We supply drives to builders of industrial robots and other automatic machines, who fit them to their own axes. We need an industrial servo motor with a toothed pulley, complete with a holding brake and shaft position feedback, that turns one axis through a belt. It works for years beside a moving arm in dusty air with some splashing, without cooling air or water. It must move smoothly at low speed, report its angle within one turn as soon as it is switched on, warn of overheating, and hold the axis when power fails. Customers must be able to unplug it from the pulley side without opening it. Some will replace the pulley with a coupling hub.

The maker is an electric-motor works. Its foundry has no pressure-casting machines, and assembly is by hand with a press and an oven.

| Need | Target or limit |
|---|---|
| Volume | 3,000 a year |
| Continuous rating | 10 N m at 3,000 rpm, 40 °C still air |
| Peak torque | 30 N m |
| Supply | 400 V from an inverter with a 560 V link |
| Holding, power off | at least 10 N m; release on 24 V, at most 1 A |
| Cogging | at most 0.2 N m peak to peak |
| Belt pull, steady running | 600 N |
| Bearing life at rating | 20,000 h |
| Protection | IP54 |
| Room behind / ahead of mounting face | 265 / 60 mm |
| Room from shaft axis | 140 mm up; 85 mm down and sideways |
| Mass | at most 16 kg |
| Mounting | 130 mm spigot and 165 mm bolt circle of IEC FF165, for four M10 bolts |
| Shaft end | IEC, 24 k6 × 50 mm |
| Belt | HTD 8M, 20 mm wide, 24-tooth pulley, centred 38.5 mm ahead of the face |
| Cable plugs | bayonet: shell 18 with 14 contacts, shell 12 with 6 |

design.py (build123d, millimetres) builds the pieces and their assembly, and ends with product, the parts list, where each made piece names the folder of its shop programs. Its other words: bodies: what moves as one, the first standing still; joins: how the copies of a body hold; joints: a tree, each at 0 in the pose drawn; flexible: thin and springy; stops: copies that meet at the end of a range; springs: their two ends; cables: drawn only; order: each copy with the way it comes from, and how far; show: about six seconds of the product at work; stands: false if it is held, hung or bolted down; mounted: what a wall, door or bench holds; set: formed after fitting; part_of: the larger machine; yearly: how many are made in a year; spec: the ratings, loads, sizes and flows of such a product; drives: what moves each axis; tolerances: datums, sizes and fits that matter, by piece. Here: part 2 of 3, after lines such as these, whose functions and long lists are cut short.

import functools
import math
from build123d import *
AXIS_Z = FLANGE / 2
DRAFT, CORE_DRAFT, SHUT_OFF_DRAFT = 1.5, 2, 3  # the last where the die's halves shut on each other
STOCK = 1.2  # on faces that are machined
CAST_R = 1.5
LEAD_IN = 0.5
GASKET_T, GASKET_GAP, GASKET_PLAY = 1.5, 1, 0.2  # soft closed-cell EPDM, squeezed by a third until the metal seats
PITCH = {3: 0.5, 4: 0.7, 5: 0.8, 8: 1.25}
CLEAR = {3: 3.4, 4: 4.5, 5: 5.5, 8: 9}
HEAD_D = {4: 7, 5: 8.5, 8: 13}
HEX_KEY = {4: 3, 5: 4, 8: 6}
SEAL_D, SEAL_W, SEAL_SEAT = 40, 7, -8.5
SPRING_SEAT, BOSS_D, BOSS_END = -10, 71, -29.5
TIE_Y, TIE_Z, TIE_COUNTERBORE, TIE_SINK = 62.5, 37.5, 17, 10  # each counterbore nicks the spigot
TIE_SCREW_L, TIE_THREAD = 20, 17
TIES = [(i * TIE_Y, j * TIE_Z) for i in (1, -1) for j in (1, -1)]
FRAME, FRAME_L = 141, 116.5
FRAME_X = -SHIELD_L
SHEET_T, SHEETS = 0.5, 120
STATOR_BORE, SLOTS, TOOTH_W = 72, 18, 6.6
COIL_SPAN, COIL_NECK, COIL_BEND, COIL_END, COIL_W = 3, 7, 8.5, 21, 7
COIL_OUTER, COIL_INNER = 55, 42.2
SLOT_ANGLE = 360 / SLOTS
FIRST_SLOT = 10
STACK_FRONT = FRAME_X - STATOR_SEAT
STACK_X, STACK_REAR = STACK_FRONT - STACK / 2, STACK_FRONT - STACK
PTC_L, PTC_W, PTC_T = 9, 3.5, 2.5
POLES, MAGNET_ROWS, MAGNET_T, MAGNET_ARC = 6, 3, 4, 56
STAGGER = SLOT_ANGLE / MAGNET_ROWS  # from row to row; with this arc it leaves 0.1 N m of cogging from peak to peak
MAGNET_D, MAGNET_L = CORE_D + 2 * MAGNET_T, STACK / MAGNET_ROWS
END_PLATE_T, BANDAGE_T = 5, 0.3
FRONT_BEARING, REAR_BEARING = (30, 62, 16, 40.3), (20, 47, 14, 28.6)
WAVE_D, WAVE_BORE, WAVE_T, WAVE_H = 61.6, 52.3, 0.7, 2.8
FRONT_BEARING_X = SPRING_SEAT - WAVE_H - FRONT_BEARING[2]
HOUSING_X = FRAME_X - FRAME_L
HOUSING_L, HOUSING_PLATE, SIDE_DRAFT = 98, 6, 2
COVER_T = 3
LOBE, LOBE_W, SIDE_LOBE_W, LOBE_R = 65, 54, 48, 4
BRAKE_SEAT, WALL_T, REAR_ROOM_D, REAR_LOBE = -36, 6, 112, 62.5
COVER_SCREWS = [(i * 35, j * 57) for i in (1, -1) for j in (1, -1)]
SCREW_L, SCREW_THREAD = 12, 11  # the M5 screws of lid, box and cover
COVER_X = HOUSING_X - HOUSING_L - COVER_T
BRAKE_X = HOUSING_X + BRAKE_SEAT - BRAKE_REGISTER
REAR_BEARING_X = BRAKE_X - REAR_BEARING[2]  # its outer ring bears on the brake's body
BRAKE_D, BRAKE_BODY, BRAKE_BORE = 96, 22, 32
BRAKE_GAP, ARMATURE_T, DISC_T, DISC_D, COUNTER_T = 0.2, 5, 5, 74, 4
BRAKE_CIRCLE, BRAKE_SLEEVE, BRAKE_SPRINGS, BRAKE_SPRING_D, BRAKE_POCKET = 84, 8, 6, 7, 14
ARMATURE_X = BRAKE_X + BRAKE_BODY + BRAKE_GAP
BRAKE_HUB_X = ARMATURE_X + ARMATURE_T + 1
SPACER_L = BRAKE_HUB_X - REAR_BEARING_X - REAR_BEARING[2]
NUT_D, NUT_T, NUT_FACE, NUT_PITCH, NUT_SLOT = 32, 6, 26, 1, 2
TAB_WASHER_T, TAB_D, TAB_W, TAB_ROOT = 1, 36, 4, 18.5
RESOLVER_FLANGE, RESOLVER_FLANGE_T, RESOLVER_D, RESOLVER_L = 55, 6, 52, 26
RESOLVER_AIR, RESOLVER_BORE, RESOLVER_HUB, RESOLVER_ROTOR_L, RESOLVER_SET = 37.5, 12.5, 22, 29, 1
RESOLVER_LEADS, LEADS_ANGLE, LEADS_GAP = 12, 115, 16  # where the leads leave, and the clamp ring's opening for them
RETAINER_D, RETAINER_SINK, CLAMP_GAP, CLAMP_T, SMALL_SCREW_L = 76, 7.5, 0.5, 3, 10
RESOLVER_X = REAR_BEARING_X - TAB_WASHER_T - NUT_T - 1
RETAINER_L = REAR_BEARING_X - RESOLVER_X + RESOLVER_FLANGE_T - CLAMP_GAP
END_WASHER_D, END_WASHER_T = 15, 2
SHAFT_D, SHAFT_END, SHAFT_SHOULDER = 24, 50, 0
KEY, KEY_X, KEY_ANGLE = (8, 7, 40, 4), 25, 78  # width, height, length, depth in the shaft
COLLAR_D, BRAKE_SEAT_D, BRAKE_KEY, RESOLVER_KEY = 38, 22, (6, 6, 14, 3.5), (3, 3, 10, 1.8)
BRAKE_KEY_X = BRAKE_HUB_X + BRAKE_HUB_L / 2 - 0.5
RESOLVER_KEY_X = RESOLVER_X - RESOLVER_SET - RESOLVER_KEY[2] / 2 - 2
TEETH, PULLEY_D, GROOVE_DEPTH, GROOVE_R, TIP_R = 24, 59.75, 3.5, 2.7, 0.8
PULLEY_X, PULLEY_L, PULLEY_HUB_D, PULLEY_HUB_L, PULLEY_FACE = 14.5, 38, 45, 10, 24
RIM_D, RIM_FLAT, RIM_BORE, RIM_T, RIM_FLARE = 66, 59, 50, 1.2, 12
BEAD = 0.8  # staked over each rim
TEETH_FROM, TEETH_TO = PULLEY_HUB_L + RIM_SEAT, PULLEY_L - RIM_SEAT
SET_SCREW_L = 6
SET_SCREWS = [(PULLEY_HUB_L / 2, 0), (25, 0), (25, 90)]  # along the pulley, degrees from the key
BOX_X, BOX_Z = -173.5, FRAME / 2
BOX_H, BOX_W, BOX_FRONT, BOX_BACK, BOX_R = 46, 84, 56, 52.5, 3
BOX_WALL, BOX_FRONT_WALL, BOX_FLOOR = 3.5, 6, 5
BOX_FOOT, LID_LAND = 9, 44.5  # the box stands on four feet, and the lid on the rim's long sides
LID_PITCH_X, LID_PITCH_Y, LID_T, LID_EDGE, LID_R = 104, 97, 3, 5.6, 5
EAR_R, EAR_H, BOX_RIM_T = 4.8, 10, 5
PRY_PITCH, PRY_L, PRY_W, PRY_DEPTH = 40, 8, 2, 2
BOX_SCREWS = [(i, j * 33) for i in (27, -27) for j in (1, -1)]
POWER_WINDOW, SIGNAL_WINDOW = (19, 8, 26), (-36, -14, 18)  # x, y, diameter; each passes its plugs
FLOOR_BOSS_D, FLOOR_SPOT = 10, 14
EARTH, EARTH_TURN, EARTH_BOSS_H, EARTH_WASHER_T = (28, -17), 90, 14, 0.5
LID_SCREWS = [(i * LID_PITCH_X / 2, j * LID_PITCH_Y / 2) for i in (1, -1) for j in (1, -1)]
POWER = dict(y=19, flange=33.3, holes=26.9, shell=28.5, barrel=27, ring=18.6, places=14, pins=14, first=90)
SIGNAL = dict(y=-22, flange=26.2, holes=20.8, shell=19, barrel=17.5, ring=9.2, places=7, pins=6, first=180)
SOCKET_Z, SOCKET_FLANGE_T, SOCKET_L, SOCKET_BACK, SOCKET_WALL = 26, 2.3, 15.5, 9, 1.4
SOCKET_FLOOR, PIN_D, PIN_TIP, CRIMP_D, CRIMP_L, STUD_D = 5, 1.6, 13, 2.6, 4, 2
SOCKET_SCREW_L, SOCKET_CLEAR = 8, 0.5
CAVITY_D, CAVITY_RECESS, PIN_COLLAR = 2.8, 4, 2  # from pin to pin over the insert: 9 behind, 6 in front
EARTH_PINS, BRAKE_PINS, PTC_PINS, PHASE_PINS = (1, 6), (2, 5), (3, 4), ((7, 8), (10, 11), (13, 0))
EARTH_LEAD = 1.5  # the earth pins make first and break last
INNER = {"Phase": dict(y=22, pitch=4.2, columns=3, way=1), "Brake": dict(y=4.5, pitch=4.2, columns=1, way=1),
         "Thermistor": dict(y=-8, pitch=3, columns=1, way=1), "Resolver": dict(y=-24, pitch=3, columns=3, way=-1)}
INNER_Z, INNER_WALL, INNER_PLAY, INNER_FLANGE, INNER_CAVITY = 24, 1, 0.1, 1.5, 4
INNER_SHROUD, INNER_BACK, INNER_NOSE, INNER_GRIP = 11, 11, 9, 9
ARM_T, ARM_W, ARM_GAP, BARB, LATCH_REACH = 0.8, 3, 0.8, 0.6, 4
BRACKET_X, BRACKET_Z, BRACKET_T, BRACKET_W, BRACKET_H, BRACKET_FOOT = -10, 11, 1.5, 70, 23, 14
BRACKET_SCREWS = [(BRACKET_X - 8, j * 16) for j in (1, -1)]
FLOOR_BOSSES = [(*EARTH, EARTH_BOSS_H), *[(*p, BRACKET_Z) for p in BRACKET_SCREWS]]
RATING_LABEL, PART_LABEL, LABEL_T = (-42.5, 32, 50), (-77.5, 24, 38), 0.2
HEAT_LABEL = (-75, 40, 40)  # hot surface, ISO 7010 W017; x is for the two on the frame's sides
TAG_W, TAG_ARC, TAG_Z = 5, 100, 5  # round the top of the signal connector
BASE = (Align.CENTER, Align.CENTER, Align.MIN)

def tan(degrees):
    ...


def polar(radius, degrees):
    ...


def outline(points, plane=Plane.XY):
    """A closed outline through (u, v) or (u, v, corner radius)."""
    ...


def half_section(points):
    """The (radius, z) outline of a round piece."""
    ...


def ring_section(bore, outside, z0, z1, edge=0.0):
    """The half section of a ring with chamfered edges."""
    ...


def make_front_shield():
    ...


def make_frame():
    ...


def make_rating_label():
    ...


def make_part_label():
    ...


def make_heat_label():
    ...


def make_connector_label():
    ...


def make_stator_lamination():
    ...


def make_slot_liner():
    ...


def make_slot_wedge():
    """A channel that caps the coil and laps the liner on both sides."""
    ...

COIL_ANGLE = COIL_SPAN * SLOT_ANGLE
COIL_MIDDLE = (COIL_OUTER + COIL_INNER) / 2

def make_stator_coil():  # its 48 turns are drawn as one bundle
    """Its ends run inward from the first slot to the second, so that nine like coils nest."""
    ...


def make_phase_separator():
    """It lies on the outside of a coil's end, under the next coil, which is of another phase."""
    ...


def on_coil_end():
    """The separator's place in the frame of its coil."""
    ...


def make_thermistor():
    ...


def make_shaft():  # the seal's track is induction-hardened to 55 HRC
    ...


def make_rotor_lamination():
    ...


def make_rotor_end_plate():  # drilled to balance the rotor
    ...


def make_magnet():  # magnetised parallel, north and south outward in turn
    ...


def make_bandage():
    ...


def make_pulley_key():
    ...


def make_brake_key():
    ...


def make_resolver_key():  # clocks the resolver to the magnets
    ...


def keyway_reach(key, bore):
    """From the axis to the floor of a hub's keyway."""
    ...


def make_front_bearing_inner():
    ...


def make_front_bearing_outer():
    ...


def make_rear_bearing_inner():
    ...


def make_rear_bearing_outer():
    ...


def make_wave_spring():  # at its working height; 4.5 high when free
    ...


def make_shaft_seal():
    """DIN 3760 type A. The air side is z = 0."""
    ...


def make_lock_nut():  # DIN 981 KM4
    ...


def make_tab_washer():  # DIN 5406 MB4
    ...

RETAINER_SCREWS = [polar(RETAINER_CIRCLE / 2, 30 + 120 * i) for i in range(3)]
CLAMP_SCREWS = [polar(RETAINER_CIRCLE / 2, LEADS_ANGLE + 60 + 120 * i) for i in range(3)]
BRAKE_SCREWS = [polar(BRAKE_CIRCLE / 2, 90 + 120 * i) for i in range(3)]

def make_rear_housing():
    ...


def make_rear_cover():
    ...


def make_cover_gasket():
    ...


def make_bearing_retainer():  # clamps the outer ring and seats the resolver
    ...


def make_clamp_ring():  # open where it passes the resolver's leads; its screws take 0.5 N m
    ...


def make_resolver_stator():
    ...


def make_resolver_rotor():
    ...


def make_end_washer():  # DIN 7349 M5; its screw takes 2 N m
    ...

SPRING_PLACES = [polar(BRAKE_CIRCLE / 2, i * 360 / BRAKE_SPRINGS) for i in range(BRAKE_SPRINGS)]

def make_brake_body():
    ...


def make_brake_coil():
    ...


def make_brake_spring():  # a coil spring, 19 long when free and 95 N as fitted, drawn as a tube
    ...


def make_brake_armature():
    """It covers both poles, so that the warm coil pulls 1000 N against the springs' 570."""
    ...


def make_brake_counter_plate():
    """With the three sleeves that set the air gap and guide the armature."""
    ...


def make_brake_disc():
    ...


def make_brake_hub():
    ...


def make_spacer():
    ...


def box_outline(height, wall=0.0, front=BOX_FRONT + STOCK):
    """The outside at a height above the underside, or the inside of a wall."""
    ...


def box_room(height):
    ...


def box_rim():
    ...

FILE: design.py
@functools.cache
def terminal_box_casting():
    """Parted at the rim."""
    top = BOX_H + STOCK
    with BuildPart() as casting:
        loft([Pos(Z=-STOCK) * box_outline(-STOCK), Pos(Z=top) * box_outline(top)], ruled=True)
        add(box_rim())
        with BuildSketch(Plane.XY.offset(top)):
            with GridLocations(LID_PITCH_X, LID_PITCH_Y - 2 * EAR_R, 2, 2):
                SlotOverall(4 * EAR_R, 2 * EAR_R, rotation=90)
        extrude(amount=-EAR_H - STOCK, taper=CORE_DRAFT)
        loft([Pos(Z=BOX_FLOOR) * box_room(BOX_FLOOR), Pos(Z=top) * box_room(top)], ruled=True, mode=Mode.SUBTRACT)
        fillet(casting.faces().filter_by(Plane.XY).filter_by_position(Axis.Z, BOX_FLOOR - 0.1, BOX_FLOOR + 0.1).edges(), CAST_R)
        for x, y, height in FLOOR_BOSSES:  # for the earth screw and the bracket
            with BuildSketch(Plane.XY.offset(BOX_FLOOR)):
                with Locations((x, y)):
                    Circle(FLOOR_BOSS_D / 2 + 0.5)
            extrude(amount=height + STOCK - BOX_FLOOR, taper=3)
        with BuildSketch(Plane.XY.offset(BOX_FLOOR)):  # windows for the leads
            for x, y, d in (POWER_WINDOW, SIGNAL_WINDOW):
                with Locations((x, y)):
                    Circle(d / 2 + 1)
        extrude(amount=-BOX_FLOOR - STOCK, taper=6, mode=Mode.SUBTRACT)
        with BuildSketch(Plane.XY.offset(top)):  # notches to pry the lid off
            with GridLocations(PRY_PITCH, LID_PITCH_Y + 2 * LID_R, 2, 2):
                RectangleRounded(PRY_L, 2 * PRY_W, PRY_W - 0.5)
        extrude(amount=-PRY_DEPTH - STOCK, taper=8, mode=Mode.SUBTRACT)
    return casting.part


def socket_screws(socket):
    """The four screws of a receptacle, as (y, z) of the box."""
    return [(socket["y"] + i * socket["holes"] / 2, SOCKET_Z + j * socket["holes"] / 2) for i in (1, -1) for j in (1, -1)]


def make_terminal_box():
    with BuildPart() as box:
        add(terminal_box_casting())
        split(bisect_by=Plane.XY, keep=Keep.TOP)
        split(bisect_by=Plane.XY.offset(BOX_H), keep=Keep.BOTTOM)
        split(bisect_by=Plane.YZ.offset(BOX_FRONT), keep=Keep.BOTTOM)
        with BuildSketch():  # room for the gaskets
            Rectangle(FRAME, FRAME)
            with Locations(*BOX_SCREWS):
                Rectangle(BOX_FOOT, BOX_FOOT, mode=Mode.SUBTRACT)
        extrude(amount=GASKET_GAP, mode=Mode.SUBTRACT)
        with BuildSketch(Plane.XY.offset(BOX_H)):
            Rectangle(FRAME, 2 * LID_LAND)
        extrude(amount=-GASKET_GAP, mode=Mode.SUBTRACT)
        with Locations(*[(x, y, BOX_H) for x, y in LID_SCREWS]):
            Hole(5 / 2, EAR_H + 1)
        with Locations(*BOX_SCREWS):
            Hole(CLEAR[5] / 2, BOX_FLOOR + 2)
        with Locations(*FLOOR_BOSSES):  # spot-faced to bare metal
            Cylinder(FLOOR_SPOT / 2, 2 * STOCK, align=BASE, mode=Mode.SUBTRACT)
            Hole(4 / 2, EARTH_BOSS_H)
        with BuildSketch(Plane.YZ.offset(BOX_FRONT)):
            for socket in (POWER, SIGNAL):
                with Locations((socket["y"], SOCKET_Z)):
                    Circle((socket["barrel"] + SOCKET_CLEAR) / 2)
                with Locations(*socket_screws(socket)):
                    Circle(3 / 2)
        extrude(amount=-BOX_FRONT_WALL - 2, mode=Mode.SUBTRACT)
    return box.part


def make_lid():
    with BuildPart() as lid:
        with BuildSketch():
            RectangleRounded(LID_PITCH_X + 2 * LID_EDGE, LID_PITCH_Y + 2 * LID_EDGE, LID_EDGE)
            with Locations(*LID_SCREWS):
                Circle(CLEAR[5] / 2, mode=Mode.SUBTRACT)
        extrude(amount=LID_T)
    return lid.part


def make_lid_gasket():  # self-adhesive
    with BuildPart() as gasket:
        with BuildSketch():
            RectangleRounded(2 * BOX_FRONT, 2 * (LID_LAND - GASKET_PLAY), 1)
        extrude(amount=GASKET_T)
        extrude(box_room(BOX_H), amount=GASKET_T, dir=(0, 0, 1), mode=Mode.SUBTRACT)
    return gasket.part


def make_box_gasket():
    with BuildPart() as gasket:
        extrude(box_outline(0, 0.5, BOX_FRONT - 0.5), amount=GASKET_T, dir=(0, 0, 1))
        with BuildSketch():
            with Locations(*BOX_SCREWS):
                RectangleRounded(BOX_FOOT + 2 * GASKET_PLAY, BOX_FOOT + 2 * GASKET_PLAY, 0.5)
            for x, y, d in (POWER_WINDOW, SIGNAL_WINDOW):  # a lip keeps the leads off the metal
                with Locations((x, y)):
                    Circle(d / 2 - 1.5)
        extrude(amount=GASKET_T, mode=Mode.SUBTRACT)
    return gasket.part


def pin_places(socket):
    return [polar(socket["ring"] / 2, socket["first"] + i * 360 / socket["places"]) for i in range(socket["pins"])]


def socket_shell(socket):  # its gasket is drawn as part of the flange
    """A square-flange receptacle with three bayonet studs, seated on z = 0."""
    r = socket["shell"] / 2
    with BuildPart() as shell:
        with BuildSketch():
            RectangleRounded(socket["flange"], socket["flange"], 2.5)
            with GridLocations(socket["holes"], socket["holes"], 2, 2):
                Circle(CLEAR[3] / 2, mode=Mode.SUBTRACT)
        extrude(amount=SOCKET_FLANGE_T)
        Cylinder(r, SOCKET_L, align=BASE)
        chamfer(shell.edges().group_by(Axis.Z)[-1], 0.4)
        Cylinder(socket["barrel"] / 2, 2 * SOCKET_BACK)
        Hole(r - SOCKET_WALL)
        with Locations(*[Rot(Z=30 + 120 * i) * Location((r - 0.5, 0, SOCKET_L - 4), (0, 90, 0)) for i in range(3)]):
            Cylinder(STUD_D / 2, 1.8, align=BASE)
        with Locations(*[Rot(Z=a) * Pos(r - SOCKET_WALL, 0, SOCKET_FLOOR) for a in (90, 195, 235, 305, 345)]):  # polarising keyways
            Box(1.1, 1.6, SOCKET_L, align=BASE, mode=Mode.SUBTRACT)
    return shell.part


def socket_insert(socket):
    """Each crimp barrel lies deep in a cavity of its own, and each pin stands in a collar that enters the cable's plug."""
    cavity = CRIMP_L + CAVITY_RECESS
    with BuildPart() as insert:
        with Locations((0, 0, -SOCKET_BACK - cavity)):
            Cylinder(socket["shell"] / 2 - SOCKET_WALL, cavity + SOCKET_BACK + SOCKET_FLOOR, align=BASE)
            with Locations(*pin_places(socket)):
                Cylinder(CAVITY_D / 2, cavity, align=BASE, mode=Mode.SUBTRACT)
        revolve(ring_section(socket["shell"] - 2 * SOCKET_WALL - 1, socket["shell"] - 2 * SOCKET_WALL, SOCKET_FLOOR, SOCKET_L - 1), Axis.Z)
        with Locations(*[(x, y, SOCKET_FLOOR) for x, y in pin_places(socket)]):
            Cylinder(CRIMP_D / 2, PIN_COLLAR, align=BASE)
            Hole(PIN_D / 2)
    return insert.part


def contact(tip=PIN_TIP):
    """A size 16 pin, 13 A, with its crimp barrel for 0.5 to 1.5 mm2."""
    back = -SOCKET_BACK
    with BuildPart() as pin:
        revolve(half_section([(0, tip), (PIN_D / 2, tip, 0.7), (PIN_D / 2, back), (CRIMP_D / 2, back), (CRIMP_D / 2, back - CRIMP_L), (0, back - CRIMP_L)]), Axis.Z)
    return pin.part


def make_power_connector_shell():
    return socket_shell(POWER)


def make_power_connector_insert():
    return socket_insert(POWER)


def make_power_connector_pin():
    return contact()


def make_power_connector_earth_pin():
    return contact(PIN_TIP + EARTH_LEAD)


def make_signal_connector_shell():
    return socket_shell(SIGNAL)


def make_signal_connector_insert():
    return socket_insert(SIGNAL)


def make_signal_connector_pin():
    return contact()


TERMINAL_T, TERMINAL_PALM, TERMINAL_REACH, TERMINAL_BARREL, TERMINAL_CRIMP = 1.6, 8, 14, 4.2, 7


def make_earth_terminal():
    neck, middle = TERMINAL_REACH - TERMINAL_CRIMP, (0, TERMINAL_BARREL / 2)
    with BuildPart() as lug:
        with BuildSketch():
            Circle(TERMINAL_PALM / 2)
            with Locations((TERMINAL_PALM / 4, 0)):
                Rectangle(TERMINAL_PALM / 2 + 0.2, TERMINAL_PALM)
            Circle(4.3 / 2, mode=Mode.SUBTRACT)
        extrude(amount=TERMINAL_T)
        with BuildSketch(Plane.YZ.offset(TERMINAL_PALM / 2)):
            with Locations((0, TERMINAL_T / 2)):
                RectangleRounded(TERMINAL_PALM, TERMINAL_T, 0.2 * TERMINAL_T)
        with BuildSketch(Plane.YZ.offset(neck)):
            with Locations(middle):
                RectangleRounded(TERMINAL_BARREL, TERMINAL_BARREL, TERMINAL_BARREL / 2 - 0.02)
        loft()
        with BuildSketch(Plane.YZ.offset(neck)):
            with Locations(middle):
                Circle(TERMINAL_BARREL / 2)
        extrude(amount=TERMINAL_CRIMP)
        with BuildSketch(Plane.YZ.offset(TERMINAL_REACH)):
            with Locations(middle):
                Circle(2.6 / 2)
        extrude(amount=-TERMINAL_CRIMP, mode=Mode.SUBTRACT)
        with Locations((neck + 1.3, 0, TERMINAL_BARREL)):
            Cylinder(0.8, TERMINAL_BARREL, mode=Mode.SUBTRACT)
    return lug.part


def make_earth_washer():  # DIN 137 M4, pressed flat
    with BuildPart() as washer:
        revolve(ring_section(4.3, 9, 0, EARTH_WASHER_T), Axis.Z)
    return washer.part


# ---------------------------------------------------------------- Plugs in the box
# Socket and plug are built about the bracket's face that the socket seats on, with z toward the plug and the latch up.
# Their crimp contacts aren't drawn


def pole_places(unit):
    """Column by column, the upper pole first."""
    return [((i - (unit["columns"] - 1) / 2) * unit["pitch"], j * unit["pitch"] / 2) for i in range(unit["columns"]) for j in (1, -1)]


def shroud_size(unit):
    return [count * unit["pitch"] + 2 * (INNER_PLAY + INNER_WALL) for count in (unit["columns"], 2)]


def keyed_nose(unit, play=0.0):
    """One corner is cut off, so that the plug goes in one way only."""
    x, y, key = unit["columns"] * unit["pitch"] / 2 + play, unit["pitch"] + play, unit["pitch"] / 4
    return outline([(x, y), (-x, y), (-x, -y), (x - key, -y), (x, key - y)])


def pole_cavities(unit):
    with BuildSketch() as shape:
        with Locations(*pole_places(unit)):
            Rectangle(unit["pitch"] - INNER_WALL, unit["pitch"] - INNER_WALL)
    return shape.sketch


def inner_socket(unit):
    """It is pushed through the bracket up to its flange, and a barbed arm on each side springs out beyond the sheet."""
    width, height = shroud_size(unit)
    wall, arm, outside, catch = width / 2, width / 2 + ARM_GAP, width / 2 + ARM_GAP + ARM_T, BRACKET_T + INNER_PLAY
    root, ramp = INNER_SHROUD - INNER_FLANGE, INNER_SHROUD - LATCH_REACH
    with BuildPart() as socket:
        with Locations((0, 0, -INNER_BACK)):
            Box(width, height, INNER_BACK + INNER_SHROUD, align=BASE)
        with Locations((0, 0, -INNER_FLANGE)):
            Box(width, height + 2 * INNER_FLANGE, INNER_FLANGE, align=BASE)
        side = [(wall, INNER_SHROUD), (wall, root), (arm, root), (arm, 0), (outside, 0), (outside, catch), (outside + BARB, catch), (outside, catch + LATCH_REACH),
                (outside, root), (arm, INNER_SHROUD)]
        for way in (1, -1):
            extrude(outline([(way * x, z) for x, z in side], Plane.XZ), amount=ARM_W / 2, both=True)
        extrude(outline([(height / 2, ramp), (height / 2 + BARB + INNER_PLAY, ramp), (height / 2, INNER_SHROUD - 1)], Plane.YZ), amount=ARM_W / 2, both=True)
        extrude(Pos(Z=INNER_SHROUD) * keyed_nose(unit, INNER_PLAY), amount=INNER_NOSE + INNER_PLAY, dir=(0, 0, -1), mode=Mode.SUBTRACT)
        extrude(Pos(Z=-INNER_BACK) * pole_cavities(unit), amount=INNER_CAVITY, dir=(0, 0, 1), mode=Mode.SUBTRACT)
    return socket.part


def inner_plug(unit):
    """Its latch hooks behind the socket's ramp, and a thumb on the latch's tail lifts it."""
    width, height = shroud_size(unit)
    top, under, over = height / 2, height / 2 + ARM_GAP, height / 2 + ARM_GAP + ARM_T
    end, hook, root = INNER_SHROUD + INNER_GRIP, INNER_SHROUD - LATCH_REACH - INNER_PLAY, INNER_SHROUD + LATCH_REACH
    latch = [(top, root), (under, root), (under, hook), (top + INNER_PLAY, hook), (top + INNER_PLAY, hook - 0.5), (under, hook - 2), (over, hook - 2),
             (over, root + ARM_T), (over + ARM_T, end), (over, end), (under, root + ARM_T), (top, root + ARM_T)]
    with BuildPart() as plug:
        with Locations((0, 0, INNER_SHROUD)):
            Box(width, height, INNER_GRIP, align=BASE)
        extrude(Pos(Z=INNER_SHROUD) * keyed_nose(unit), amount=INNER_NOSE, dir=(0, 0, -1))
        chamfer(plug.edges().group_by(Axis.Z)[0], LEAD_IN)
        extrude(outline(latch, Plane.YZ), amount=ARM_W / 2, both=True)
        extrude(Pos(Z=end) * pole_cavities(unit), amount=INNER_CAVITY, dir=(0, 0, -1), mode=Mode.SUBTRACT)
    return plug.part


def make_phase_socket():
    return inner_socket(INNER["Phase"])


def make_phase_plug():
    return inner_plug(INNER["Phase"])


def make_brake_socket():
    return inner_socket(INNER["Brake"])


def make_brake_plug():
    return inner_plug(INNER["Brake"])


def make_thermistor_socket():
    return inner_socket(INNER["Thermistor"])


def make_thermistor_plug():
    return inner_plug(INNER["Thermistor"])


def make_resolver_socket():
    return inner_socket(INNER["Resolver"])


def make_resolver_plug():
    return inner_plug(INNER["Resolver"])


def bracket_cutouts():
    """As (y, height over the foot's underside); a notch passes each socket's ramp, and keeps its latch up."""
    with BuildSketch() as shape:
        for unit in INNER.values():
            width, height = shroud_size(unit)
            with Locations((unit["y"], INNER_Z - BRACKET_Z)):
                Rectangle(width + 2 * (ARM_GAP + ARM_T + INNER_PLAY), height + 2 * INNER_PLAY)
                Rectangle(ARM_W + 1, height / 2 + BARB + 0.5, align=(Align.CENTER, Align.MIN))
    return shape.sketch


def make_socket_bracket():
    """An angle, built about its heel."""
    t = BRACKET_T
    with BuildPart() as bracket:
        extrude(outline([(0, 0, 2 * t), (0, BRACKET_H), (-t, BRACKET_H), (-t, t, t), (-BRACKET_FOOT, t), (-BRACKET_FOOT, 0)], Plane.XZ), amount=BRACKET_W / 2, both=True)
        fillet(bracket.edges().filter_by(Axis.X).group_by(Axis.Z)[-1] + bracket.edges().filter_by(Axis.Z).group_by(Axis.X)[0], t)
        extrude(Plane.YZ * bracket_cutouts(), amount=t, dir=(-1, 0, 0), mode=Mode.SUBTRACT)
        with Locations(*[(x - BRACKET_X, y) for x, y in BRACKET_SCREWS]):
            Hole(CLEAR[4] / 2)
    return bracket.part


# ---------------------------------------------------------------- Pulley


def tooth_outline():  # each HTD 8M groove is one arc with rounded tips
    """One groove lies over the key."""
    with BuildSketch() as shape:
        Circle(PULLEY_D / 2)
        with PolarLocations(PULLEY_D / 2 - GROOVE_DEPTH + GROOVE_R, TEETH):
            Circle(GROOVE_R, mode=Mode.SUBTRACT)
        fillet(shape.vertices().filter_by(lambda v: math.hypot(v.X, v.Y) > PULLEY_D / 2 - 0.01), TIP_R)
    return shape.sketch


PULLEY_LIP = BEAD * BEAD * (RIM_BORE + BEAD) / ((RIM_BORE ** 2 - PULLEY_HUB_D ** 2) / 4)  # the height of lip that makes one bead


def pulley_profile(staked):
    """The turned outside from the hub to the front face, with the lips standing or staked over the rims."""
    hub, seat, tip = PULLEY_HUB_D / 2, RIM_BORE / 2, PULLEY_D / 2
    rear, front = TEETH_FROM - RIM_T, TEETH_TO + RIM_T
    start, teeth = [(hub - 1, 0), (hub, 1)], [(seat, TEETH_FROM), (tip, TEETH_FROM), (tip, TEETH_TO), (seat, TEETH_TO)]
    if staked:
        return [*start, (hub, PULLEY_HUB_L), (seat + BEAD, PULLEY_HUB_L), (seat + BEAD, rear), (seat, rear), *teeth, (seat, front), (seat + BEAD, front), (seat + BEAD, PULLEY_L)]
    return [*start, (hub, PULLEY_HUB_L - PULLEY_LIP), (seat, PULLEY_HUB_L - PULLEY_LIP), *teeth, (seat, PULLEY_L + PULLEY_LIP), (hub, PULLEY_L + PULLEY_LIP), (hub, PULLEY_L)]


PULLEY_BORE = [(SHAFT_D / 2 + 1, PULLEY_L), (SHAFT_D / 2, PULLEY_L - 1), (SHAFT_D / 2, LEAD_IN), (SHAFT_D / 2 + LEAD_IN, 0)]


def pulley(staked):
    with BuildPart() as wheel:
        extrude(Pos(Z=TEETH_FROM) * tooth_outline(), amount=PULLEY_FACE)
        revolve(half_section([(0, 0), *[p for p in pulley_profile(staked) if p[0] < PULLEY_D / 2], (0, PULLEY_L)]), Axis.Z)
        revolve(half_section([(0, PULLEY_L), *PULLEY_BORE, (0, 0)]), Axis.Z, mode=Mode.SUBTRACT)
        Box(keyway_reach(KEY, SHAFT_D), KEY[0], 3 * PULLEY_L, align=(Align.MIN, Align.CENTER, Align.CENTER), mode=Mode.SUBTRACT)
        with Locations(*[Rot(Z=angle) * Location((0, 0, z), (0, 90, 30)) for z, angle in SET_SCREWS]):
            Cylinder(5 / 2, PULLEY_D / 2, align=BASE, mode=Mode.SUBTRACT)
    return wheel.part


def make_pulley():
    return pulley(staked=True)


def rim_face(lift=0.0, reach=RIM_D / 2):
    """The dished face of a rim from the bore outward; lift 0 is the belt's side."""
    knee = RIM_FLAT / 2 - lift * tan(RIM_FLARE / 2)
    return [(RIM_BORE / 2, lift), (knee, lift, 3 - lift), (reach, lift + (reach - knee) * tan(RIM_FLARE))]


def make_pulley_rim():
    with BuildPart() as rim:
        revolve(half_section(rim_face() + rim_face(RIM_T)[::-1]), Axis.Z)
    return rim.part


# ---------------------------------------------------------------- Screws


@functools.cache
def cap_screw(size, length):
    """ISO 4762."""
    tip, head = min(0.12 * size, 0.6), HEAD_D[size] / 2
    with BuildPart() as screw:
        revolve(half_section([(0, -length), (size / 2 - tip, -length), (size / 2, tip - length), (size / 2, 0), (head, 0), (head, 0.9 * size),
                              (head - 0.08 * size, size), (0, size)]), Axis.Z)
        with BuildSketch(Plane.XY.offset(size)):
            RegularPolygon(HEX_KEY[size] / 2, 6, major_radius=False)
        extrude(amount=-0.55 * size, mode=Mode.SUBTRACT)
    return screw.part


def make_m8_screw():
    return cap_screw(8, TIE_SCREW_L)


def make_m5_screw():
    return cap_screw(5, SCREW_L)


def make_m4_screw():
    return cap_screw(4, SMALL_SCREW_L)


def make_connector_screw():
    """ISO 7045 M3."""
    with BuildPart() as screw:
        revolve(half_section([(0, -SOCKET_SCREW_L), (1.15, -SOCKET_SCREW_L), (1.5, 0.35 - SOCKET_SCREW_L), (1.5, 0), (2.8, 0), (2.8, 2.4, 1.4), (0, 2.4)]), Axis.Z)
        with BuildSketch(Plane.XY.offset(2.4)):
            Rectangle(2.8, 0.7)
            Rectangle(0.7, 2.8)
        extrude(amount=-1.4, mode=Mode.SUBTRACT)
    return screw.part


def make_end_screw():
    """ISO 7380 M5."""
    with BuildPart() as screw:
        revolve(half_section([(0, -SCREW_L), (1.9, -SCREW_L), (2.5, 0.6 - SCREW_L), (2.5, 0), (4.75, 0), (4.75, 0.41), (4.3, 1.1), (1.9, 2.75), (0, 2.75)]), Axis.Z)
        with BuildSketch(Plane.XY.offset(2.75)):
            RegularPolygon(3 / 2, 6, major_radius=False)
        extrude(amount=-1.65, mode=Mode.SUBTRACT)
    return screw.part


def make_set_screw():
    """ISO 4026 M5."""
    with BuildPart() as screw:
        revolve(half_section([(0, -SET_SCREW_L), (1.9, -SET_SCREW_L), (2.5, 0.6 - SET_SCREW_L), (2.5, 0), (0, 0)]), Axis.Z)
        with BuildSketch():
            RegularPolygon(2.5 / 2, 6, major_radius=False)
        extrude(amount=-0.39 * SET_SCREW_L, mode=Mode.SUBTRACT)
    return screw.part


# ---------------------------------------------------------------- Places


def on_axis(x, turn=0.0):
    """The frame of a piece on the shaft's axis, turned from +y toward the top."""
    return Plane(origin=(x, 0, AXIS_Z), x_dir=(0, 1, 0), z_dir=(1, 0, 0)).location * Rot(Z=turn)


def on_box(x, y, z):
    return Pos(BOX_X + x, y, AXIS_Z + BOX_Z + z)


def on_wall(y, z=SOCKET_Z, out=0.0):
    return on_box(BOX_FRONT + out, y, z) * Plane.YZ.location


def on_bracket(unit):
    way = unit["way"]
    return on_box(BRACKET_X - BRACKET_T * (way > 0), unit["y"], INNER_Z) * Plane((0, 0, 0), x_dir=(0, way, 0), z_dir=(way, 0, 0)).location


def on_earth(height=0.0):
    return on_box(*EARTH, EARTH_BOSS_H + height) * Rot(Z=EARTH_TURN)


def radial(radius):
    return Location((radius, 0, 0), (0, 90, 0))


REARWARD = Rot(X=180)
SLOT_TURNS = [FIRST_SLOT + i * SLOT_ANGLE for i in range(SLOTS)]
COIL_TURNS = SLOT_TURNS[::2]
COIL_REAR = STACK_REAR - COIL_END
MAGNET_TURNS = [KEY_ANGLE + (row - (MAGNET_ROWS - 1) / 2) * STAGGER + i * 360 / POLES for row in range(MAGNET_ROWS) for i in range(POLES)]
SET_SCREW_TOPS = [SHAFT_D / 2 + (0 if angle else KEY[1] - KEY[3]) + SET_SCREW_L for _, angle in SET_SCREWS]
SQUEEZE = (GASKET_T - GASKET_GAP) / 2
# On the lid, then on the frame's right and left sides
HEAT_PLACES = [on_box(0, 0, BOX_H + LID_T), *[Pos(HEAT_LABEL[0], 0, AXIS_Z) * Rot(Z=turn) * Pos(Y=-FRAME / 2) * Rot(X=90) for turn in (0, 180)]]
RESOLVER_END = RESOLVER_X - RESOLVER_SET - RESOLVER_ROTOR_L

if __name__ == "__main__":
    stator_lamination, rotor_lamination, liner, wedge, coil = make_stator_lamination(), make_rotor_lamination(), make_slot_liner(), make_slot_wedge(), make_stator_coil()
    magnet, end_plate, thermistor, brake_spring, rim = make_magnet(), make_rotor_end_plate(), make_thermistor(), make_brake_spring(), make_pulley_rim()
    power_pin, signal_pin, socket_screw, set_screw = make_power_connector_pin(), make_signal_connector_pin(), make_connector_screw(), make_set_screw()
    separator, earth_pin, heat_label = make_phase_separator(), make_power_connector_earth_pin(), make_heat_label()
    assembly = Compound(children=[
        on_axis(FRAME_X) * make_frame(),  # Frame-1
        on_axis(0) * make_front_shield(),  # Front shield-1
        *[on_axis(-TIE_SINK) * Pos(p) * make_m8_screw() for p in TIES],  # Shield screw, thread lock
        on_axis(SEAL_SEAT + SEAL_W) * REARWARD * make_shaft_seal(),  # Shaft seal-1
        on_axis(SPRING_SEAT - WAVE_H) * make_wave_spring(),  # Wave spring-1
        on_axis(FRONT_BEARING_X) * make_front_bearing_outer(),  # Front bearing outer-1
        on_axis(FRONT_BEARING_X) * make_front_bearing_inner(),  # Front bearing inner-1
        Pos(RATING_LABEL[0], 0, AXIS_Z + FRAME / 2) * make_rating_label(),  # Rating label-1
        Pos(PART_LABEL[0], 0, AXIS_Z + FRAME / 2) * make_part_label(),  # Part label-1
        *[place * heat_label for place in HEAT_PLACES],  # Heat label
        *[on_axis(STACK_FRONT - (i + 1) * SHEET_T, FIRST_SLOT) * stator_lamination for i in range(SHEETS)],  # Stator lamination
        *[on_axis(STACK_X, turn) * liner for turn in SLOT_TURNS],  # Slot liner
        *[on_axis(STACK_X, turn) * wedge for turn in SLOT_TURNS],  # Slot wedge
        *[on_axis(STACK_X, turn) * coil for turn in COIL_TURNS],  # Stator coil
        *[on_axis(x, turn) * on_coil_end() * separator for x in (STACK_FRONT + COIL_NECK, COIL_REAR) for turn in COIL_TURNS],  # Phase separator
        *[on_axis(COIL_REAR, turn + COIL_ANGLE / 2) * Pos(X=COIL_MIDDLE) * thermistor for turn in COIL_TURNS[:3]],  # Thermistor
        on_axis(0, KEY_ANGLE) * make_shaft(),  # Shaft-1
        *[on_axis(x, KEY_ANGLE) * end_plate for x in (STACK_FRONT, STACK_REAR - END_PLATE_T)],  # Rotor end plate
        *[on_axis(STACK_FRONT - (i + 1) * SHEET_T, KEY_ANGLE) * rotor_lamination for i in range(SHEETS)],  # Rotor lamination
        *[on_axis(STACK_REAR + i // POLES * MAGNET_L, turn) * magnet for i, turn in enumerate(MAGNET_TURNS)],  # Magnet
        on_axis(STACK_X) * make_bandage(),  # Bandage-1
        on_axis(BRAKE_KEY_X, KEY_ANGLE) * radial(BRAKE_SEAT_D / 2 - BRAKE_KEY[3]) * make_brake_key(),  # Brake key-1
        on_axis(BRAKE_HUB_X, KEY_ANGLE) * make_brake_hub(),  # Brake hub-1
        on_axis(BRAKE_HUB_X - SPACER_L) * make_spacer(),  # Spacer-1
        on_axis(HOUSING_X) * make_rear_housing(),  # Rear housing-1
        *[on_axis(HOUSING_X - HOUSING_PLATE) * Pos(p) * REARWARD * make_m8_screw() for p in TIES],  # Housing screw, thread lock
        on_axis(BRAKE_X) * make_brake_body(),  # Brake body-1
        on_axis(BRAKE_X) * make_brake_coil(),  # Brake coil-1
        *[on_axis(BRAKE_X + BRAKE_BODY - BRAKE_POCKET) * Pos(p) * brake_spring for p in SPRING_PLACES],  # Brake spring
        on_axis(ARMATURE_X) * make_brake_armature(),  # Brake armature-1
        on_axis(ARMATURE_X + ARMATURE_T, KEY_ANGLE) * make_brake_disc(),  # Brake disc-1
        on_axis(BRAKE_X + BRAKE_BODY) * make_brake_counter_plate(),  # Brake counter plate-1
        *[on_axis(BRAKE_X - WALL_T) * Pos(p) * REARWARD * make_m5_screw() for p in BRAKE_SCREWS],  # Brake screw, thread lock
        on_axis(REAR_BEARING_X) * make_rear_bearing_outer(),  # Rear bearing outer-1
        on_axis(REAR_BEARING_X) * make_rear_bearing_inner(),  # Rear bearing inner-1
        on_axis(REAR_BEARING_X, KEY_ANGLE) * make_tab_washer(),  # Tab washer-1
        on_axis(REAR_BEARING_X - TAB_WASHER_T, KEY_ANGLE) * make_lock_nut(),  # Lock nut-1
        on_axis(REAR_BEARING_X) * make_bearing_retainer(),  # Bearing retainer-1
        *[on_axis(REAR_BEARING_X - RETAINER_L + RETAINER_SINK) * Pos(p) * REARWARD * make_m4_screw() for p in RETAINER_SCREWS],  # Retainer screw, thread lock
        on_axis(RESOLVER_KEY_X, KEY_ANGLE) * radial(RESOLVER_BORE / 2 - RESOLVER_KEY[3]) * make_resolver_key(),  # Resolver key-1
        on_axis(RESOLVER_X - RESOLVER_SET, KEY_ANGLE) * make_resolver_rotor(),  # Resolver rotor-1
        on_axis(RESOLVER_X) * make_resolver_stator(),  # Resolver stator-1
        on_axis(RESOLVER_END) * REARWARD * make_end_washer(),  # End washer-1
        on_axis(RESOLVER_END - END_WASHER_T) * REARWARD * make_end_screw(),  # End screw, thread lock-1

        on_axis(RESOLVER_X - RESOLVER_FLANGE_T) * make_clamp_ring(),  # Clamp ring-1
        *[on_axis(RESOLVER_X - RESOLVER_FLANGE_T - CLAMP_T) * Pos(p) * REARWARD * make_m4_screw() for p in CLAMP_SCREWS],  # Clamp screw, thread lock
        on_axis(COVER_X + COVER_T - SQUEEZE) * make_cover_gasket(),  # Cover gasket-1
        on_axis(COVER_X) * make_rear_cover(),  # Rear cover-1
        *[on_axis(COVER_X) * Pos(p) * REARWARD * make_m5_screw() for p in COVER_SCREWS],  # Cover screw, thread lock
        on_box(0, 0, -SQUEEZE) * make_box_gasket(),  # Box gasket-1
        on_box(0, 0, 0) * make_terminal_box(),  # Terminal box-1
        *[on_box(*p, BOX_FLOOR) * make_m5_screw() for p in BOX_SCREWS],  # Box screw, thread lock
        on_earth() * make_earth_terminal(),  # Earth terminal-1
        on_earth(TERMINAL_T) * make_earth_washer(),  # Earth washer-1
        on_earth(TERMINAL_T + EARTH_WASHER_T) * make_m4_screw(),  # Earth screw-1
        on_box(BRACKET_X, 0, BRACKET_Z) * make_socket_bracket(),  # Socket bracket-1
        *[on_box(*p, BRACKET_Z + BRACKET_T) * make_m4_screw() for p in BRACKET_SCREWS],  # Bracket screw, thread lock
        on_bracket(INNER["Phase"]) * make_phase_socket(),  # Phase socket-1
        on_bracket(INNER["Phase"]) * make_phase_plug(),  # Phase plug-1
        on_bracket(INNER["Brake"]) * make_brake_socket(),  # Brake socket-1
        on_bracket(INNER["Brake"]) * make_brake_plug(),  # Brake plug-1
        on_bracket(INNER["Thermistor"]) * make_thermistor_socket(),  # Thermistor socket-1
        on_bracket(INNER["Thermistor"]) * make_thermistor_plug(),  # Thermistor plug-1
        on_bracket(INNER["Resolver"]) * make_resolver_socket(),  # Resolver socket-1
        on_bracket(INNER["Resolver"]) * make_resolver_plug(),  # Resolver plug-1
        on_wall(POWER["y"]) * make_power_connector_shell(),  # Power connector shell-1
        on_wall(POWER["y"]) * make_power_connector_insert(),  # Power connector insert-1
        *[on_wall(POWER["y"]) * Pos(p) * power_pin for i, p in enumerate(pin_places(POWER)) if i not in EARTH_PINS],  # Power connector pin
        *[on_wall(POWER["y"]) * Pos(pin_places(POWER)[i]) * earth_pin for i in EARTH_PINS],  # Power connector earth pin
        on_wall(SIGNAL["y"]) * make_signal_connector_shell(),  # Signal connector shell-1
        on_wall(SIGNAL["y"]) * make_signal_connector_insert(),  # Signal connector insert-1
        *[on_wall(SIGNAL["y"]) * Pos(p) * signal_pin for p in pin_places(SIGNAL)],  # Signal connector pin
        on_wall(SIGNAL["y"], out=TAG_Z) * Rot(Z=90) * make_connector_label(),  # Connector label-1
        *[on_wall(*p, SOCKET_FLANGE_T) * socket_screw for p in socket_screws(POWER) + socket_screws(SIGNAL)],  # Connector screw, thread lock
        on_box(0, 0, BOX_H - GASKET_GAP - SQUEEZE) * make_lid_gasket(),  # Lid gasket-1
        on_box(0, 0, BOX_H) * make_lid(),  # Lid-1
        *[on_box(*p, BOX_H + LID_T) * make_m5_screw() for p in LID_SCREWS],  # Lid screw, thread lock
        on_axis(KEY_X, KEY_ANGLE) * radial(SHAFT_D / 2 - KEY[3]) * make_pulley_key(),  # Pulley key-1
        on_axis(PULLEY_X, KEY_ANGLE) * make_pulley(),  # Pulley-1
        on_axis(PULLEY_X + TEETH_FROM) * REARWARD * rim,  # Pulley rim-1
        on_axis(PULLEY_X + TEETH_TO) * rim,  # Pulley rim-2
        *[on_axis(PULLEY_X + z, KEY_ANGLE + angle) * radial(top) * set_screw for (z, angle), top in zip(SET_SCREWS, SET_SCREW_TOPS)],  # Set screw, thread lock
    ])


# ---------------------------------------------------------------- Leads

AHEAD, BEHIND, UP, DOWN = (1, 0, 0), (-1, 0, 0), (0, 0, 1), (0, 0, -1)
WIRE_D, BRAKE_WIRE_D, THIN_D = 1.8, 1.4, 1  # 1, 0.5 and 0.25 mm2
CRIMP_X = BOX_FRONT - SOCKET_BACK - CRIMP_L
LEAD_X = COIL_REAR - WIRE_D / 2
LOOP_Z = 39.5  # where the connector's leads cross the bracket


def at(point, way):
    return ["frame", list(point), list(way)]


def round_axis(x, radius, degrees, way):
    """A point of a lead that runs round the axis; way is 1 with rising angle."""
    (y, z), (dy, dz) = polar(radius, degrees), polar(way, degrees + 90)
    return at((x, y, AXIS_Z + z), (0, dy, dz))


def along_axis(x, radius, degrees):
    y, z = polar(radius, degrees)
    return at((x, y, AXIS_Z + z), AHEAD)


def in_box(x, y, z, way):
    return at((BOX_X + x, y, AXIS_Z + BOX_Z + z), way)


def from_pin(socket, number, run=CAVITY_RECESS + 1):
    """From a crimp barrel straight out of its cavity."""
    y, z = pin_places(socket)[number]
    return [in_box(x, socket["y"] + y, SOCKET_Z + z, BEHIND) for x in (CRIMP_X, CRIMP_X - run)]


def pole(name, number, z):
    """A point in line with a pole of an inner plug, as (x, y, z) of the box."""
    unit = INNER[name]
    across, up = pole_places(unit)[number]
    return BRACKET_X - BRACKET_T * (unit["way"] > 0) + unit["way"] * z, unit["y"] + across, INNER_Z + up


def into_socket(name, number):
    return [in_box(*pole(name, number, z), (INNER[name]["way"], 0, 0)) for z in (-INNER_BACK - 1, INNER_CAVITY - INNER_BACK)]


def from_plug(name, number):
    return [in_box(*pole(name, number, INNER_SHROUD + INNER_GRIP + z), (INNER[name]["way"], 0, 0)) for z in (-INNER_CAVITY, 1)]


def power_tail(pin, name, number):
    """From the power connector over the bracket, and round into the back of its socket."""
    x, y, z = pole(name, number, -INNER_BACK - 1)
    top = LOOP_Z + INNER_Z - z
    radius = (top - z) / 2
    return [*from_pin(POWER, pin), in_box(BRACKET_X + INNER_SHROUD + INNER_GRIP, y, top, BEHIND), in_box(x, y, top, BEHIND), in_box(x - radius, y, z + radius, DOWN),
            *into_socket(name, number)]


def earth_lead(pin, side):
    x, y, z = EARTH[0] + side * WIRE_D / 3, EARTH[1] + TERMINAL_REACH, EARTH_BOSS_H + TERMINAL_BARREL / 2
    return [*from_pin(POWER, pin), in_box(x, y + 4, z, (0, -1, 0)), in_box(x, y, z, (0, -1, 0))]


def down_window(name, number, window, floor):
    """From a plug down through box and housing; the leads keep the pattern of their poles."""
    unit = INNER[name]
    across, up = pole_places(unit)[number]
    x, y = window[0] + unit["way"] * up, window[1] + (unit["y"] - window[1]) / 3 + across * 0.6
    return [*from_plug(name, number), in_box(x, y, BOX_FLOOR, DOWN), in_box(x, y, floor - BOX_Z, DOWN)]


def power_lead(name, number, *rest):
    return [*down_window(name, number, POWER_WINDOW, LOBE - 1), *rest]


def phase_lead(number, degrees):
    """A lead whose coil lies beyond the top goes round the brake."""
    side = 1 if number % 2 else -1
    over = [round_axis(COIL_REAR - 18 + 2 * side, COIL_OUTER - 1, 105, 1)] if degrees > 105 else []
    return power_lead("Phase", number, *over, *[along_axis(x, COIL_OUTER - 1, degrees + side) for x in (COIL_REAR - 2, COIL_REAR)])


def link(start, end, radii):
    """From one coil to another, tied on the rear coil ends."""
    return [round_axis(LEAD_X, radii[0] + (radii[1] - radii[0]) * f, start + (end - start) * f, 1) for f in (0, 0.5, 1)]


def thermistor_end(number, end, way):
    return round_axis(COIL_REAR - PTC_T + THIN_D / 2, COIL_MIDDLE, COIL_TURNS[number] + COIL_ANGLE / 2 + end * math.degrees(PTC_L / 2 / COIL_MIDDLE), way)


def resolver_lead(number):
    across, up = pole_places(INNER["Resolver"])[number]
    y, z = polar(RESOLVER_D / 2, LEADS_ANGLE - 2 * across)
    return [*down_window("Resolver", number, SIGNAL_WINDOW, REAR_LOBE - 4), at((RESOLVER_X - RESOLVER_LEADS - up / 2, y, AXIS_Z + z), DOWN)]


def brake_lead(number):
    x, y, _ = power_lead("Brake", number)[-1][1]
    return power_lead("Brake", number, at((x - 2, y, AXIS_Z + math.sqrt(BRAKE_D ** 2 / 4 - y ** 2)), DOWN))


def wire(d, colour, through):
    return {"d": d, "finish": f"{colour} plastic", "through": through}


PHASES = list(zip(("black", "brown", "grey"), PHASE_PINS, COIL_TURNS[3:0:-1]))
BRAKE_COLOURS = ("red", "blue")
RESOLVER_COLOURS = ("white", "orange", "red", "black", "yellow", "blue")


def copies(name, count):
    return [f"{name}-{i + 1}" for i in range(count)]


def locked(name):
    return f"{name}, thread lock"


def screws(name, count):
    return copies(locked(name), count)


def put(names, way=None, travel=30, **words):
    return {"put": [names] if isinstance(names, str) else names, **({"from": list(way), "travel": travel} if way else {}), **words}


def fit(diameter, z, size, position=0.05, ra=1.6):
    return {"at": [0, diameter / 2, z], "size": size, "position": position, "ra": ra}


def inner_name(name, half):
    unit = INNER[name]
    rating = "600 V, 13 A" if unit["pitch"] > 4 else "250 V, 5 A"
    return f"keyed latching {half}, {2 * unit['columns']} crimp contacts, {unit['pitch']} mm pitch, {rating}"


def inner_path(name, way):
    """Along the plug's axis, then up out of the box."""
    return {"path": [[way * INNER[name]["way"] * (INNER_SHROUD + 1), 0, 0], [0, 0, BOX_H]]}


def outward(degrees):
    return (0, *polar(1, degrees))


STATOR_SHEETS, ROTOR_SHEETS = copies("Stator lamination", SHEETS), copies("Rotor lamination", SHEETS)
MAGNETS, COILS = copies("Magnet", POLES * MAGNET_ROWS), copies("Stator coil", SLOTS // 2)
LINERS, WEDGES, SEPARATORS = copies("Slot liner", SLOTS), copies("Slot wedge", SLOTS), copies("Phase separator", 2 * len(COILS))
BRAKE = "spring-applied holding brake 12 N m, 24 V 0.8 A, 96 x 36"
RESOLVER = "frameless resolver size 21, one speed, 7 V 10 kHz, ratio 0.5, keyed hub"
# Both bearings have C3 clearance, which the tight seat and the warm rotor take up, and lips and grease for 150 C
FRONT_BEARING_NAME = "deep-groove ball bearing 6206-2RS C3, 30 x 62 x 16, for 150 C"
REAR_BEARING_NAME = "deep-groove ball bearing 6204-2RS C3, 20 x 47 x 14, for 150 C"
POWER_SOCKET = "bayonet connector, square flange with gasket, shell 18, 14 pins of 13 A, 500 V"
SIGNAL_SOCKET = "bayonet connector, square flange with gasket, shell 12, 6 pins"
BLACK = "#1d1e21 paint"

product = {
    "name": "Brushless servo motor with holding brake, resolver and toothed pulley",
    "yearly": 3000,
    "part_of": "industrial robot",
    "stands": False,
    "mounted": ["Front shield-1"],
    "pieces": {
        "Frame": {"folder": "frame", "material": "aluminium 6063-T6", "finish": BLACK},
        "Front shield": {"folder": "front_shield", "material": "aluminium A356", "finish": BLACK},
        "Rear housing": {"folder": "rear_housing", "material": "aluminium A356", "finish": BLACK},
        "Rear cover": {"folder": "rear_cover", "material": "aluminium 5052-H32", "finish": BLACK},
        "Terminal box": {"folder": "terminal_box", "material": "aluminium A356", "finish": BLACK},
        "Lid": {"folder": "lid", "material": "aluminium 5052-H32", "finish": BLACK},
        "Cover gasket": {"folder": "cover_gasket", "material": "foam", "finish": "black rubber"},
        "Box gasket": {"folder": "box_gasket", "material": "foam", "finish": "black rubber"},
        "Lid gasket": {"folder": "lid_gasket", "material": "foam", "finish": "black rubber"},
        "Rating label": {"folder": "rating_label", "material": "PET", "finish": "#cfcfca plastic"},
        "Part label": {"folder": "part_label", "material": "PET", "finish": "#dcdcd6 plastic"},
        "Connector label": {"folder": "connector_label", "material": "PET", "finish": "white plastic"},
        "Heat label": {"folder": "heat_label", "material": "PET", "finish": "yellow plastic"},
        "Stator lamination": {"folder": "stator_lamination", "material": "electrical steel M400-50A", "finish": "steel"},
        "Slot liner": {"folder": "slot_liner", "material": "PET", "finish": "white plastic"},
        "Slot wedge": {"folder": "slot_wedge", "material": "PET", "finish": "white plastic"},
        "Phase separator": {"folder": "phase_separator", "material": "PET", "finish": "white plastic"},
        "Shaft": {"folder": "shaft", "material": "steel C45", "finish": "bright steel"},
        "Rotor lamination": {"folder": "rotor_lamination", "material": "electrical steel M400-50A", "finish": "steel"},
        "Rotor end plate": {"folder": "rotor_end_plate", "material": "aluminium 6061-T6", "finish": "aluminium"},
        "Brake hub": {"folder": "brake_hub", "material": "steel C45", "finish": "blackened steel"},
        "Spacer": {"folder": "spacer", "material": "free-cutting steel 11SMnPb30", "finish": "blackened steel"},
        "Bearing retainer": {"folder": "bearing_retainer", "material": "free-cutting steel 11SMnPb30", "finish": "blackened steel"},
        "Clamp ring": {"folder": "clamp_ring", "material": "steel DC01", "finish": "zinc steel"},
        "Socket bracket": {"folder": "socket_bracket", "material": "steel DC01", "finish": "zinc steel"},
        "Pulley": {"folder": "pulley", "material": "steel C45", "finish": "blackened steel", "set": True},
        "Pulley rim": {"folder": "pulley_rim", "material": "steel DC01", "finish": "blackened steel"},
        # Only the wire of the coils and the tape of the bandage are bought; the maker winds both
        "Stator coil": {"bought": "enamelled copper winding wire 2 x 0.85, grade 2, class F, 48 turns", "material": "copper", "finish": "copper", "grams": 140},
        "Thermistor": {"bought": "PTC thermistor 150 C, DIN 44081", "material": "ceramic in epoxy", "finish": "blue plastic", "grams": 0.5},
        "Magnet": {"bought": "arc magnet NdFeB N38SH, R35 x R31 x 20, 56 degrees", "material": "NdFeB", "finish": "nickel", "grams": 19},
        "Bandage": {"bought": "glass tape in epoxy, three layers", "material": "glass fibre tape", "finish": "#c9b878 plastic", "grams": 8},
        "Front bearing inner": {"bought": FRONT_BEARING_NAME, "material": "bearing steel 100Cr6", "finish": "bright steel", "grams": 60},
        "Front bearing outer": {"bought": FRONT_BEARING_NAME, "material": "bearing steel 100Cr6", "finish": "bright steel", "grams": 140},
        "Rear bearing inner": {"bought": REAR_BEARING_NAME, "material": "bearing steel 100Cr6", "finish": "bright steel", "grams": 35},
        "Rear bearing outer": {"bought": REAR_BEARING_NAME, "material": "bearing steel 100Cr6", "finish": "bright steel", "grams": 75},
        "Wave spring": {"bought": "wave spring washer for bearing 6206, 61.6 x 52.3 x 0.7, 120 N", "material": "spring steel", "finish": "bright steel", "grams": 4.6, "flexible": True},
        "Shaft seal": {"bought": "rotary shaft seal 30 x 40 x 7, type A, fkm", "material": "rubber FKM", "finish": "#3b2622 rubber", "grams": 8},
        "Lock nut": {"bought": "bearing lock nut KM4, M20x1, DIN 981", "material": "steel", "finish": "bright steel", "grams": 20,
                     "threads": [{"male": False, "d": REAR_BEARING[0], "pitch": NUT_PITCH, "from": [0, 0, 0], "to": [0, 0, -NUT_T]}]},
        "Tab washer": {"bought": "tab washer MB4, DIN 5406", "material": "steel", "finish": "bright steel", "grams": 3},
        "Pulley key": {"bought": "parallel key DIN6885 A 8 x 7 x 40, steel C45", "material": "steel C45", "finish": "bright steel", "grams": 16.8},
        "Brake key": {"bought": "parallel key DIN6885 A 6 x 6 x 14, steel C45", "material": "steel C45", "finish": "bright steel", "grams": 3.6},
        "Resolver key": {"bought": "parallel key DIN6885 A 3 x 3 x 10, steel C45", "material": "steel C45", "finish": "bright steel", "grams": 0.7},
        "Brake body": {"bought": BRAKE, "material": "mild steel S235", "finish": "zinc steel", "grams": 800,
                       "threads": [{"male": False, "d": 5, "pitch": PITCH[5], "from": [x, y, 0], "to": [x, y, SCREW_THREAD]} for x, y in BRAKE_SCREWS]},
        "Brake coil": {"bought": BRAKE, "material": "copper, potted", "finish": "copper", "grams": 170},
        "Brake spring": {"bought": BRAKE, "material": "spring steel", "finish": "bright steel", "grams": 1.3},
        "Brake armature": {"bought": BRAKE, "material": "mild steel S235", "finish": "nitrided grey steel", "grams": 240},
        "Brake disc": {"bought": BRAKE, "material": "friction lining", "finish": "#4a3b2c plastic", "grams": 39},
        "Brake counter plate": {"bought": BRAKE, "material": "mild steel S235", "finish": "zinc steel", "grams": 170},
        "Resolver stator": {"bought": RESOLVER, "material": "steel and copper", "finish": "stainless steel", "grams": 140},
        "Resolver rotor": {"bought": RESOLVER, "material": "steel and copper", "finish": "copper", "grams": 90},
        "End washer": {"bought": "thick washer DIN 7349 M5, 5.3 x 15 x 2, 200 HV", "material": "steel", "finish": "zinc steel", "grams": 2.4},
        "Power connector shell": {"bought": POWER_SOCKET, "material": "zinc", "finish": "nickel", "grams": 22},
        "Power connector insert": {"bought": POWER_SOCKET, "material": "PBT-GF30 V0", "finish": "black plastic", "grams": 15},
        "Power connector pin": {"bought": POWER_SOCKET, "material": "brass", "finish": "gold", "grams": 0.5},
        "Power connector earth pin": {"bought": POWER_SOCKET, "material": "brass", "finish": "gold", "grams": 0.5},
        "Signal connector shell": {"bought": SIGNAL_SOCKET, "material": "zinc", "finish": "nickel", "grams": 15},
        "Signal connector insert": {"bought": SIGNAL_SOCKET, "material": "PBT-GF30 V0", "finish": "black plastic", "grams": 6},
        "Signal connector pin": {"bought": SIGNAL_SOCKET, "material": "brass", "finish": "gold", "grams": 0.5},
        **{f"{name} {half}": {"bought": inner_name(name, half), "material": "PA6 V0", "finish": "white plastic", "grams": round(0.4 * unit["pitch"] * unit["columns"], 1)}
           for name, unit in INNER.items() for half in ("socket", "plug")},
        "Earth terminal": {"bought": "bare ring terminal 2.5 mm2, M4", "material": "copper, tinned", "finish": "tin", "grams": 1.2},
        "Earth washer": {"bought": "DIN137 M4", "finish": "zinc steel"},
        "Earth screw": {"bought": "ISO4762 M4x10", "finish": "zinc steel"},
        # The thread lock also seals the tapped holes that go through a wall
        locked("Shield screw"): {"bought": "ISO4762 M8x20", "finish": "zinc steel"},
        locked("Housing screw"): {"bought": "ISO4762 M8x20", "finish": "blackened steel"},
        **{locked(name): {"bought": "ISO4762 M5x12", "finish": "blackened steel"} for name in ("Lid screw", "Cover screw", "Box screw", "Brake screw")},
        **{locked(name): {"bought": "ISO4762 M4x10", "finish": "zinc steel"} for name in ("Retainer screw", "Clamp screw", "Bracket screw")},
        locked("End screw"): {"bought": "ISO7380 M5x12", "finish": "blackened steel"},
        locked("Connector screw"): {"bought": "ISO7045 M3x8", "finish": "stainless steel"},
        locked("Set screw"): {"bought": "ISO4026 M5x6", "finish": "blackened steel"},
    },
    "bodies": {
        "frame": [],
        "rotor": ["Shaft-1", *ROTOR_SHEETS, *MAGNETS, *copies("Rotor end plate", 2), "Bandage-1", "Front bearing inner-1", "Rear bearing inner-1", "Brake key-1",
                  "Brake hub-1", "Spacer-1", "Tab washer-1", "Lock nut-1", "Resolver key-1", "Resolver rotor-1", "End washer-1", *screws("End screw", 1),
                  "Pulley key-1", "Pulley-1", *copies("Pulley rim", 2), *screws("Set screw", 3),
                  "Brake disc-1"],  # it turns with the rotor, but also floats along the hub's splines
        "armature": ["Brake armature-1"],
    },
    "joins": [
        *[[a, b, "glue"] for a, b in zip(STATOR_SHEETS, STATOR_SHEETS[1:])],
        *[[sheet, "Frame-1", "press"] for sheet in STATOR_SHEETS],
        *[[liner, STATOR_SHEETS[SHEETS // 2], "glue"] for liner in LINERS],
        *[[coil, LINERS[(2 * i + leg) % SLOTS], "glue"] for i, coil in enumerate(COILS) for leg in (0, COIL_SPAN)],
        *[[WEDGES[(2 * i + leg) % SLOTS], coil, "glue"] for i, coil in enumerate(COILS) for leg in (0, COIL_SPAN)],
        *[[separator, coil, "glue"] for separator, coil in zip(SEPARATORS, 2 * COILS)],
        *[[thermistor, coil, "glue"] for thermistor, coil in zip(copies("Thermistor", 3), COILS)],
        *[[piece, "Shaft-1", "press"] for piece in (*ROTOR_SHEETS, *copies("Rotor end plate", 2), "Front bearing inner-1", "Rear bearing inner-1")],
        *[[key, "Shaft-1", "press"] for key in ("Pulley key-1", "Brake key-1", "Resolver key-1")],  # tapped into P9 keyways, drawn at their nominal width
        *[[magnet, ROTOR_SHEETS[SHEETS - 1 - (2 * (i // POLES) + 1) * SHEETS // (2 * MAGNET_ROWS)], "glue"] for i, magnet in enumerate(MAGNETS)],
        *[["Bandage-1", piece, "glue"] for piece in (*MAGNETS, *copies("Rotor end plate", 2))],
        ["Shaft seal-1", "Front shield-1", "press"],
        *[["Pulley-1", rim, "stake"] for rim in copies("Pulley rim", 2)],
        ["Lid gasket-1", "Terminal box-1", "glue"],
        ["Rating label-1", "Frame-1", "glue"],
        ["Part label-1", "Frame-1", "glue"],
        ["Connector label-1", "Signal connector shell-1", "glue"],
        ["Heat label-1", "Lid-1", "glue"],
        *[[f"Heat label-{i}", "Frame-1", "glue"] for i in (2, 3)],
        *[[f"{name} socket-1", "Socket bracket-1", "snap"] for name in INNER],
        *[[f"{name} plug-1", f"{name} socket-1", "snap"] for name in INNER],
    ],
    "joints": [
        {"name": "shaft", "type": "hinge", "on": "frame", "moves": "rotor", "at": [0, 0, AXIS_Z], "axis": [1, 0, 0]},
        {"name": "brake release", "type": "slide", "on": "frame", "moves": "armature", "at": [ARMATURE_X, 0, AXIS_Z], "axis": [-1, 0, 0], "range": [0, BRAKE_GAP]},
    ],
    "stops": [
        {"joint": "brake release", "at": 0, "between": ["Brake armature-1", "Brake disc-1"]},
        {"joint": "brake release", "at": BRAKE_GAP, "between": ["Brake armature-1", "Brake body-1"]},
    ],
    "springs": [{"copy": spring, "from": ["frame", [BRAKE_X + BRAKE_BODY - BRAKE_POCKET, y, AXIS_Z + z]], "to": ["armature", [ARMATURE_X, y, AXIS_Z + z]]}
                for spring, (y, z) in zip(copies("Brake spring", BRAKE_SPRINGS), SPRING_PLACES)],
    "drives": [{"joint": "shaft", "by": [COILS[0], MAGNETS[0]], "rated": 10, "peak": 30, "speed": 3000 * 6, "brake": True}],
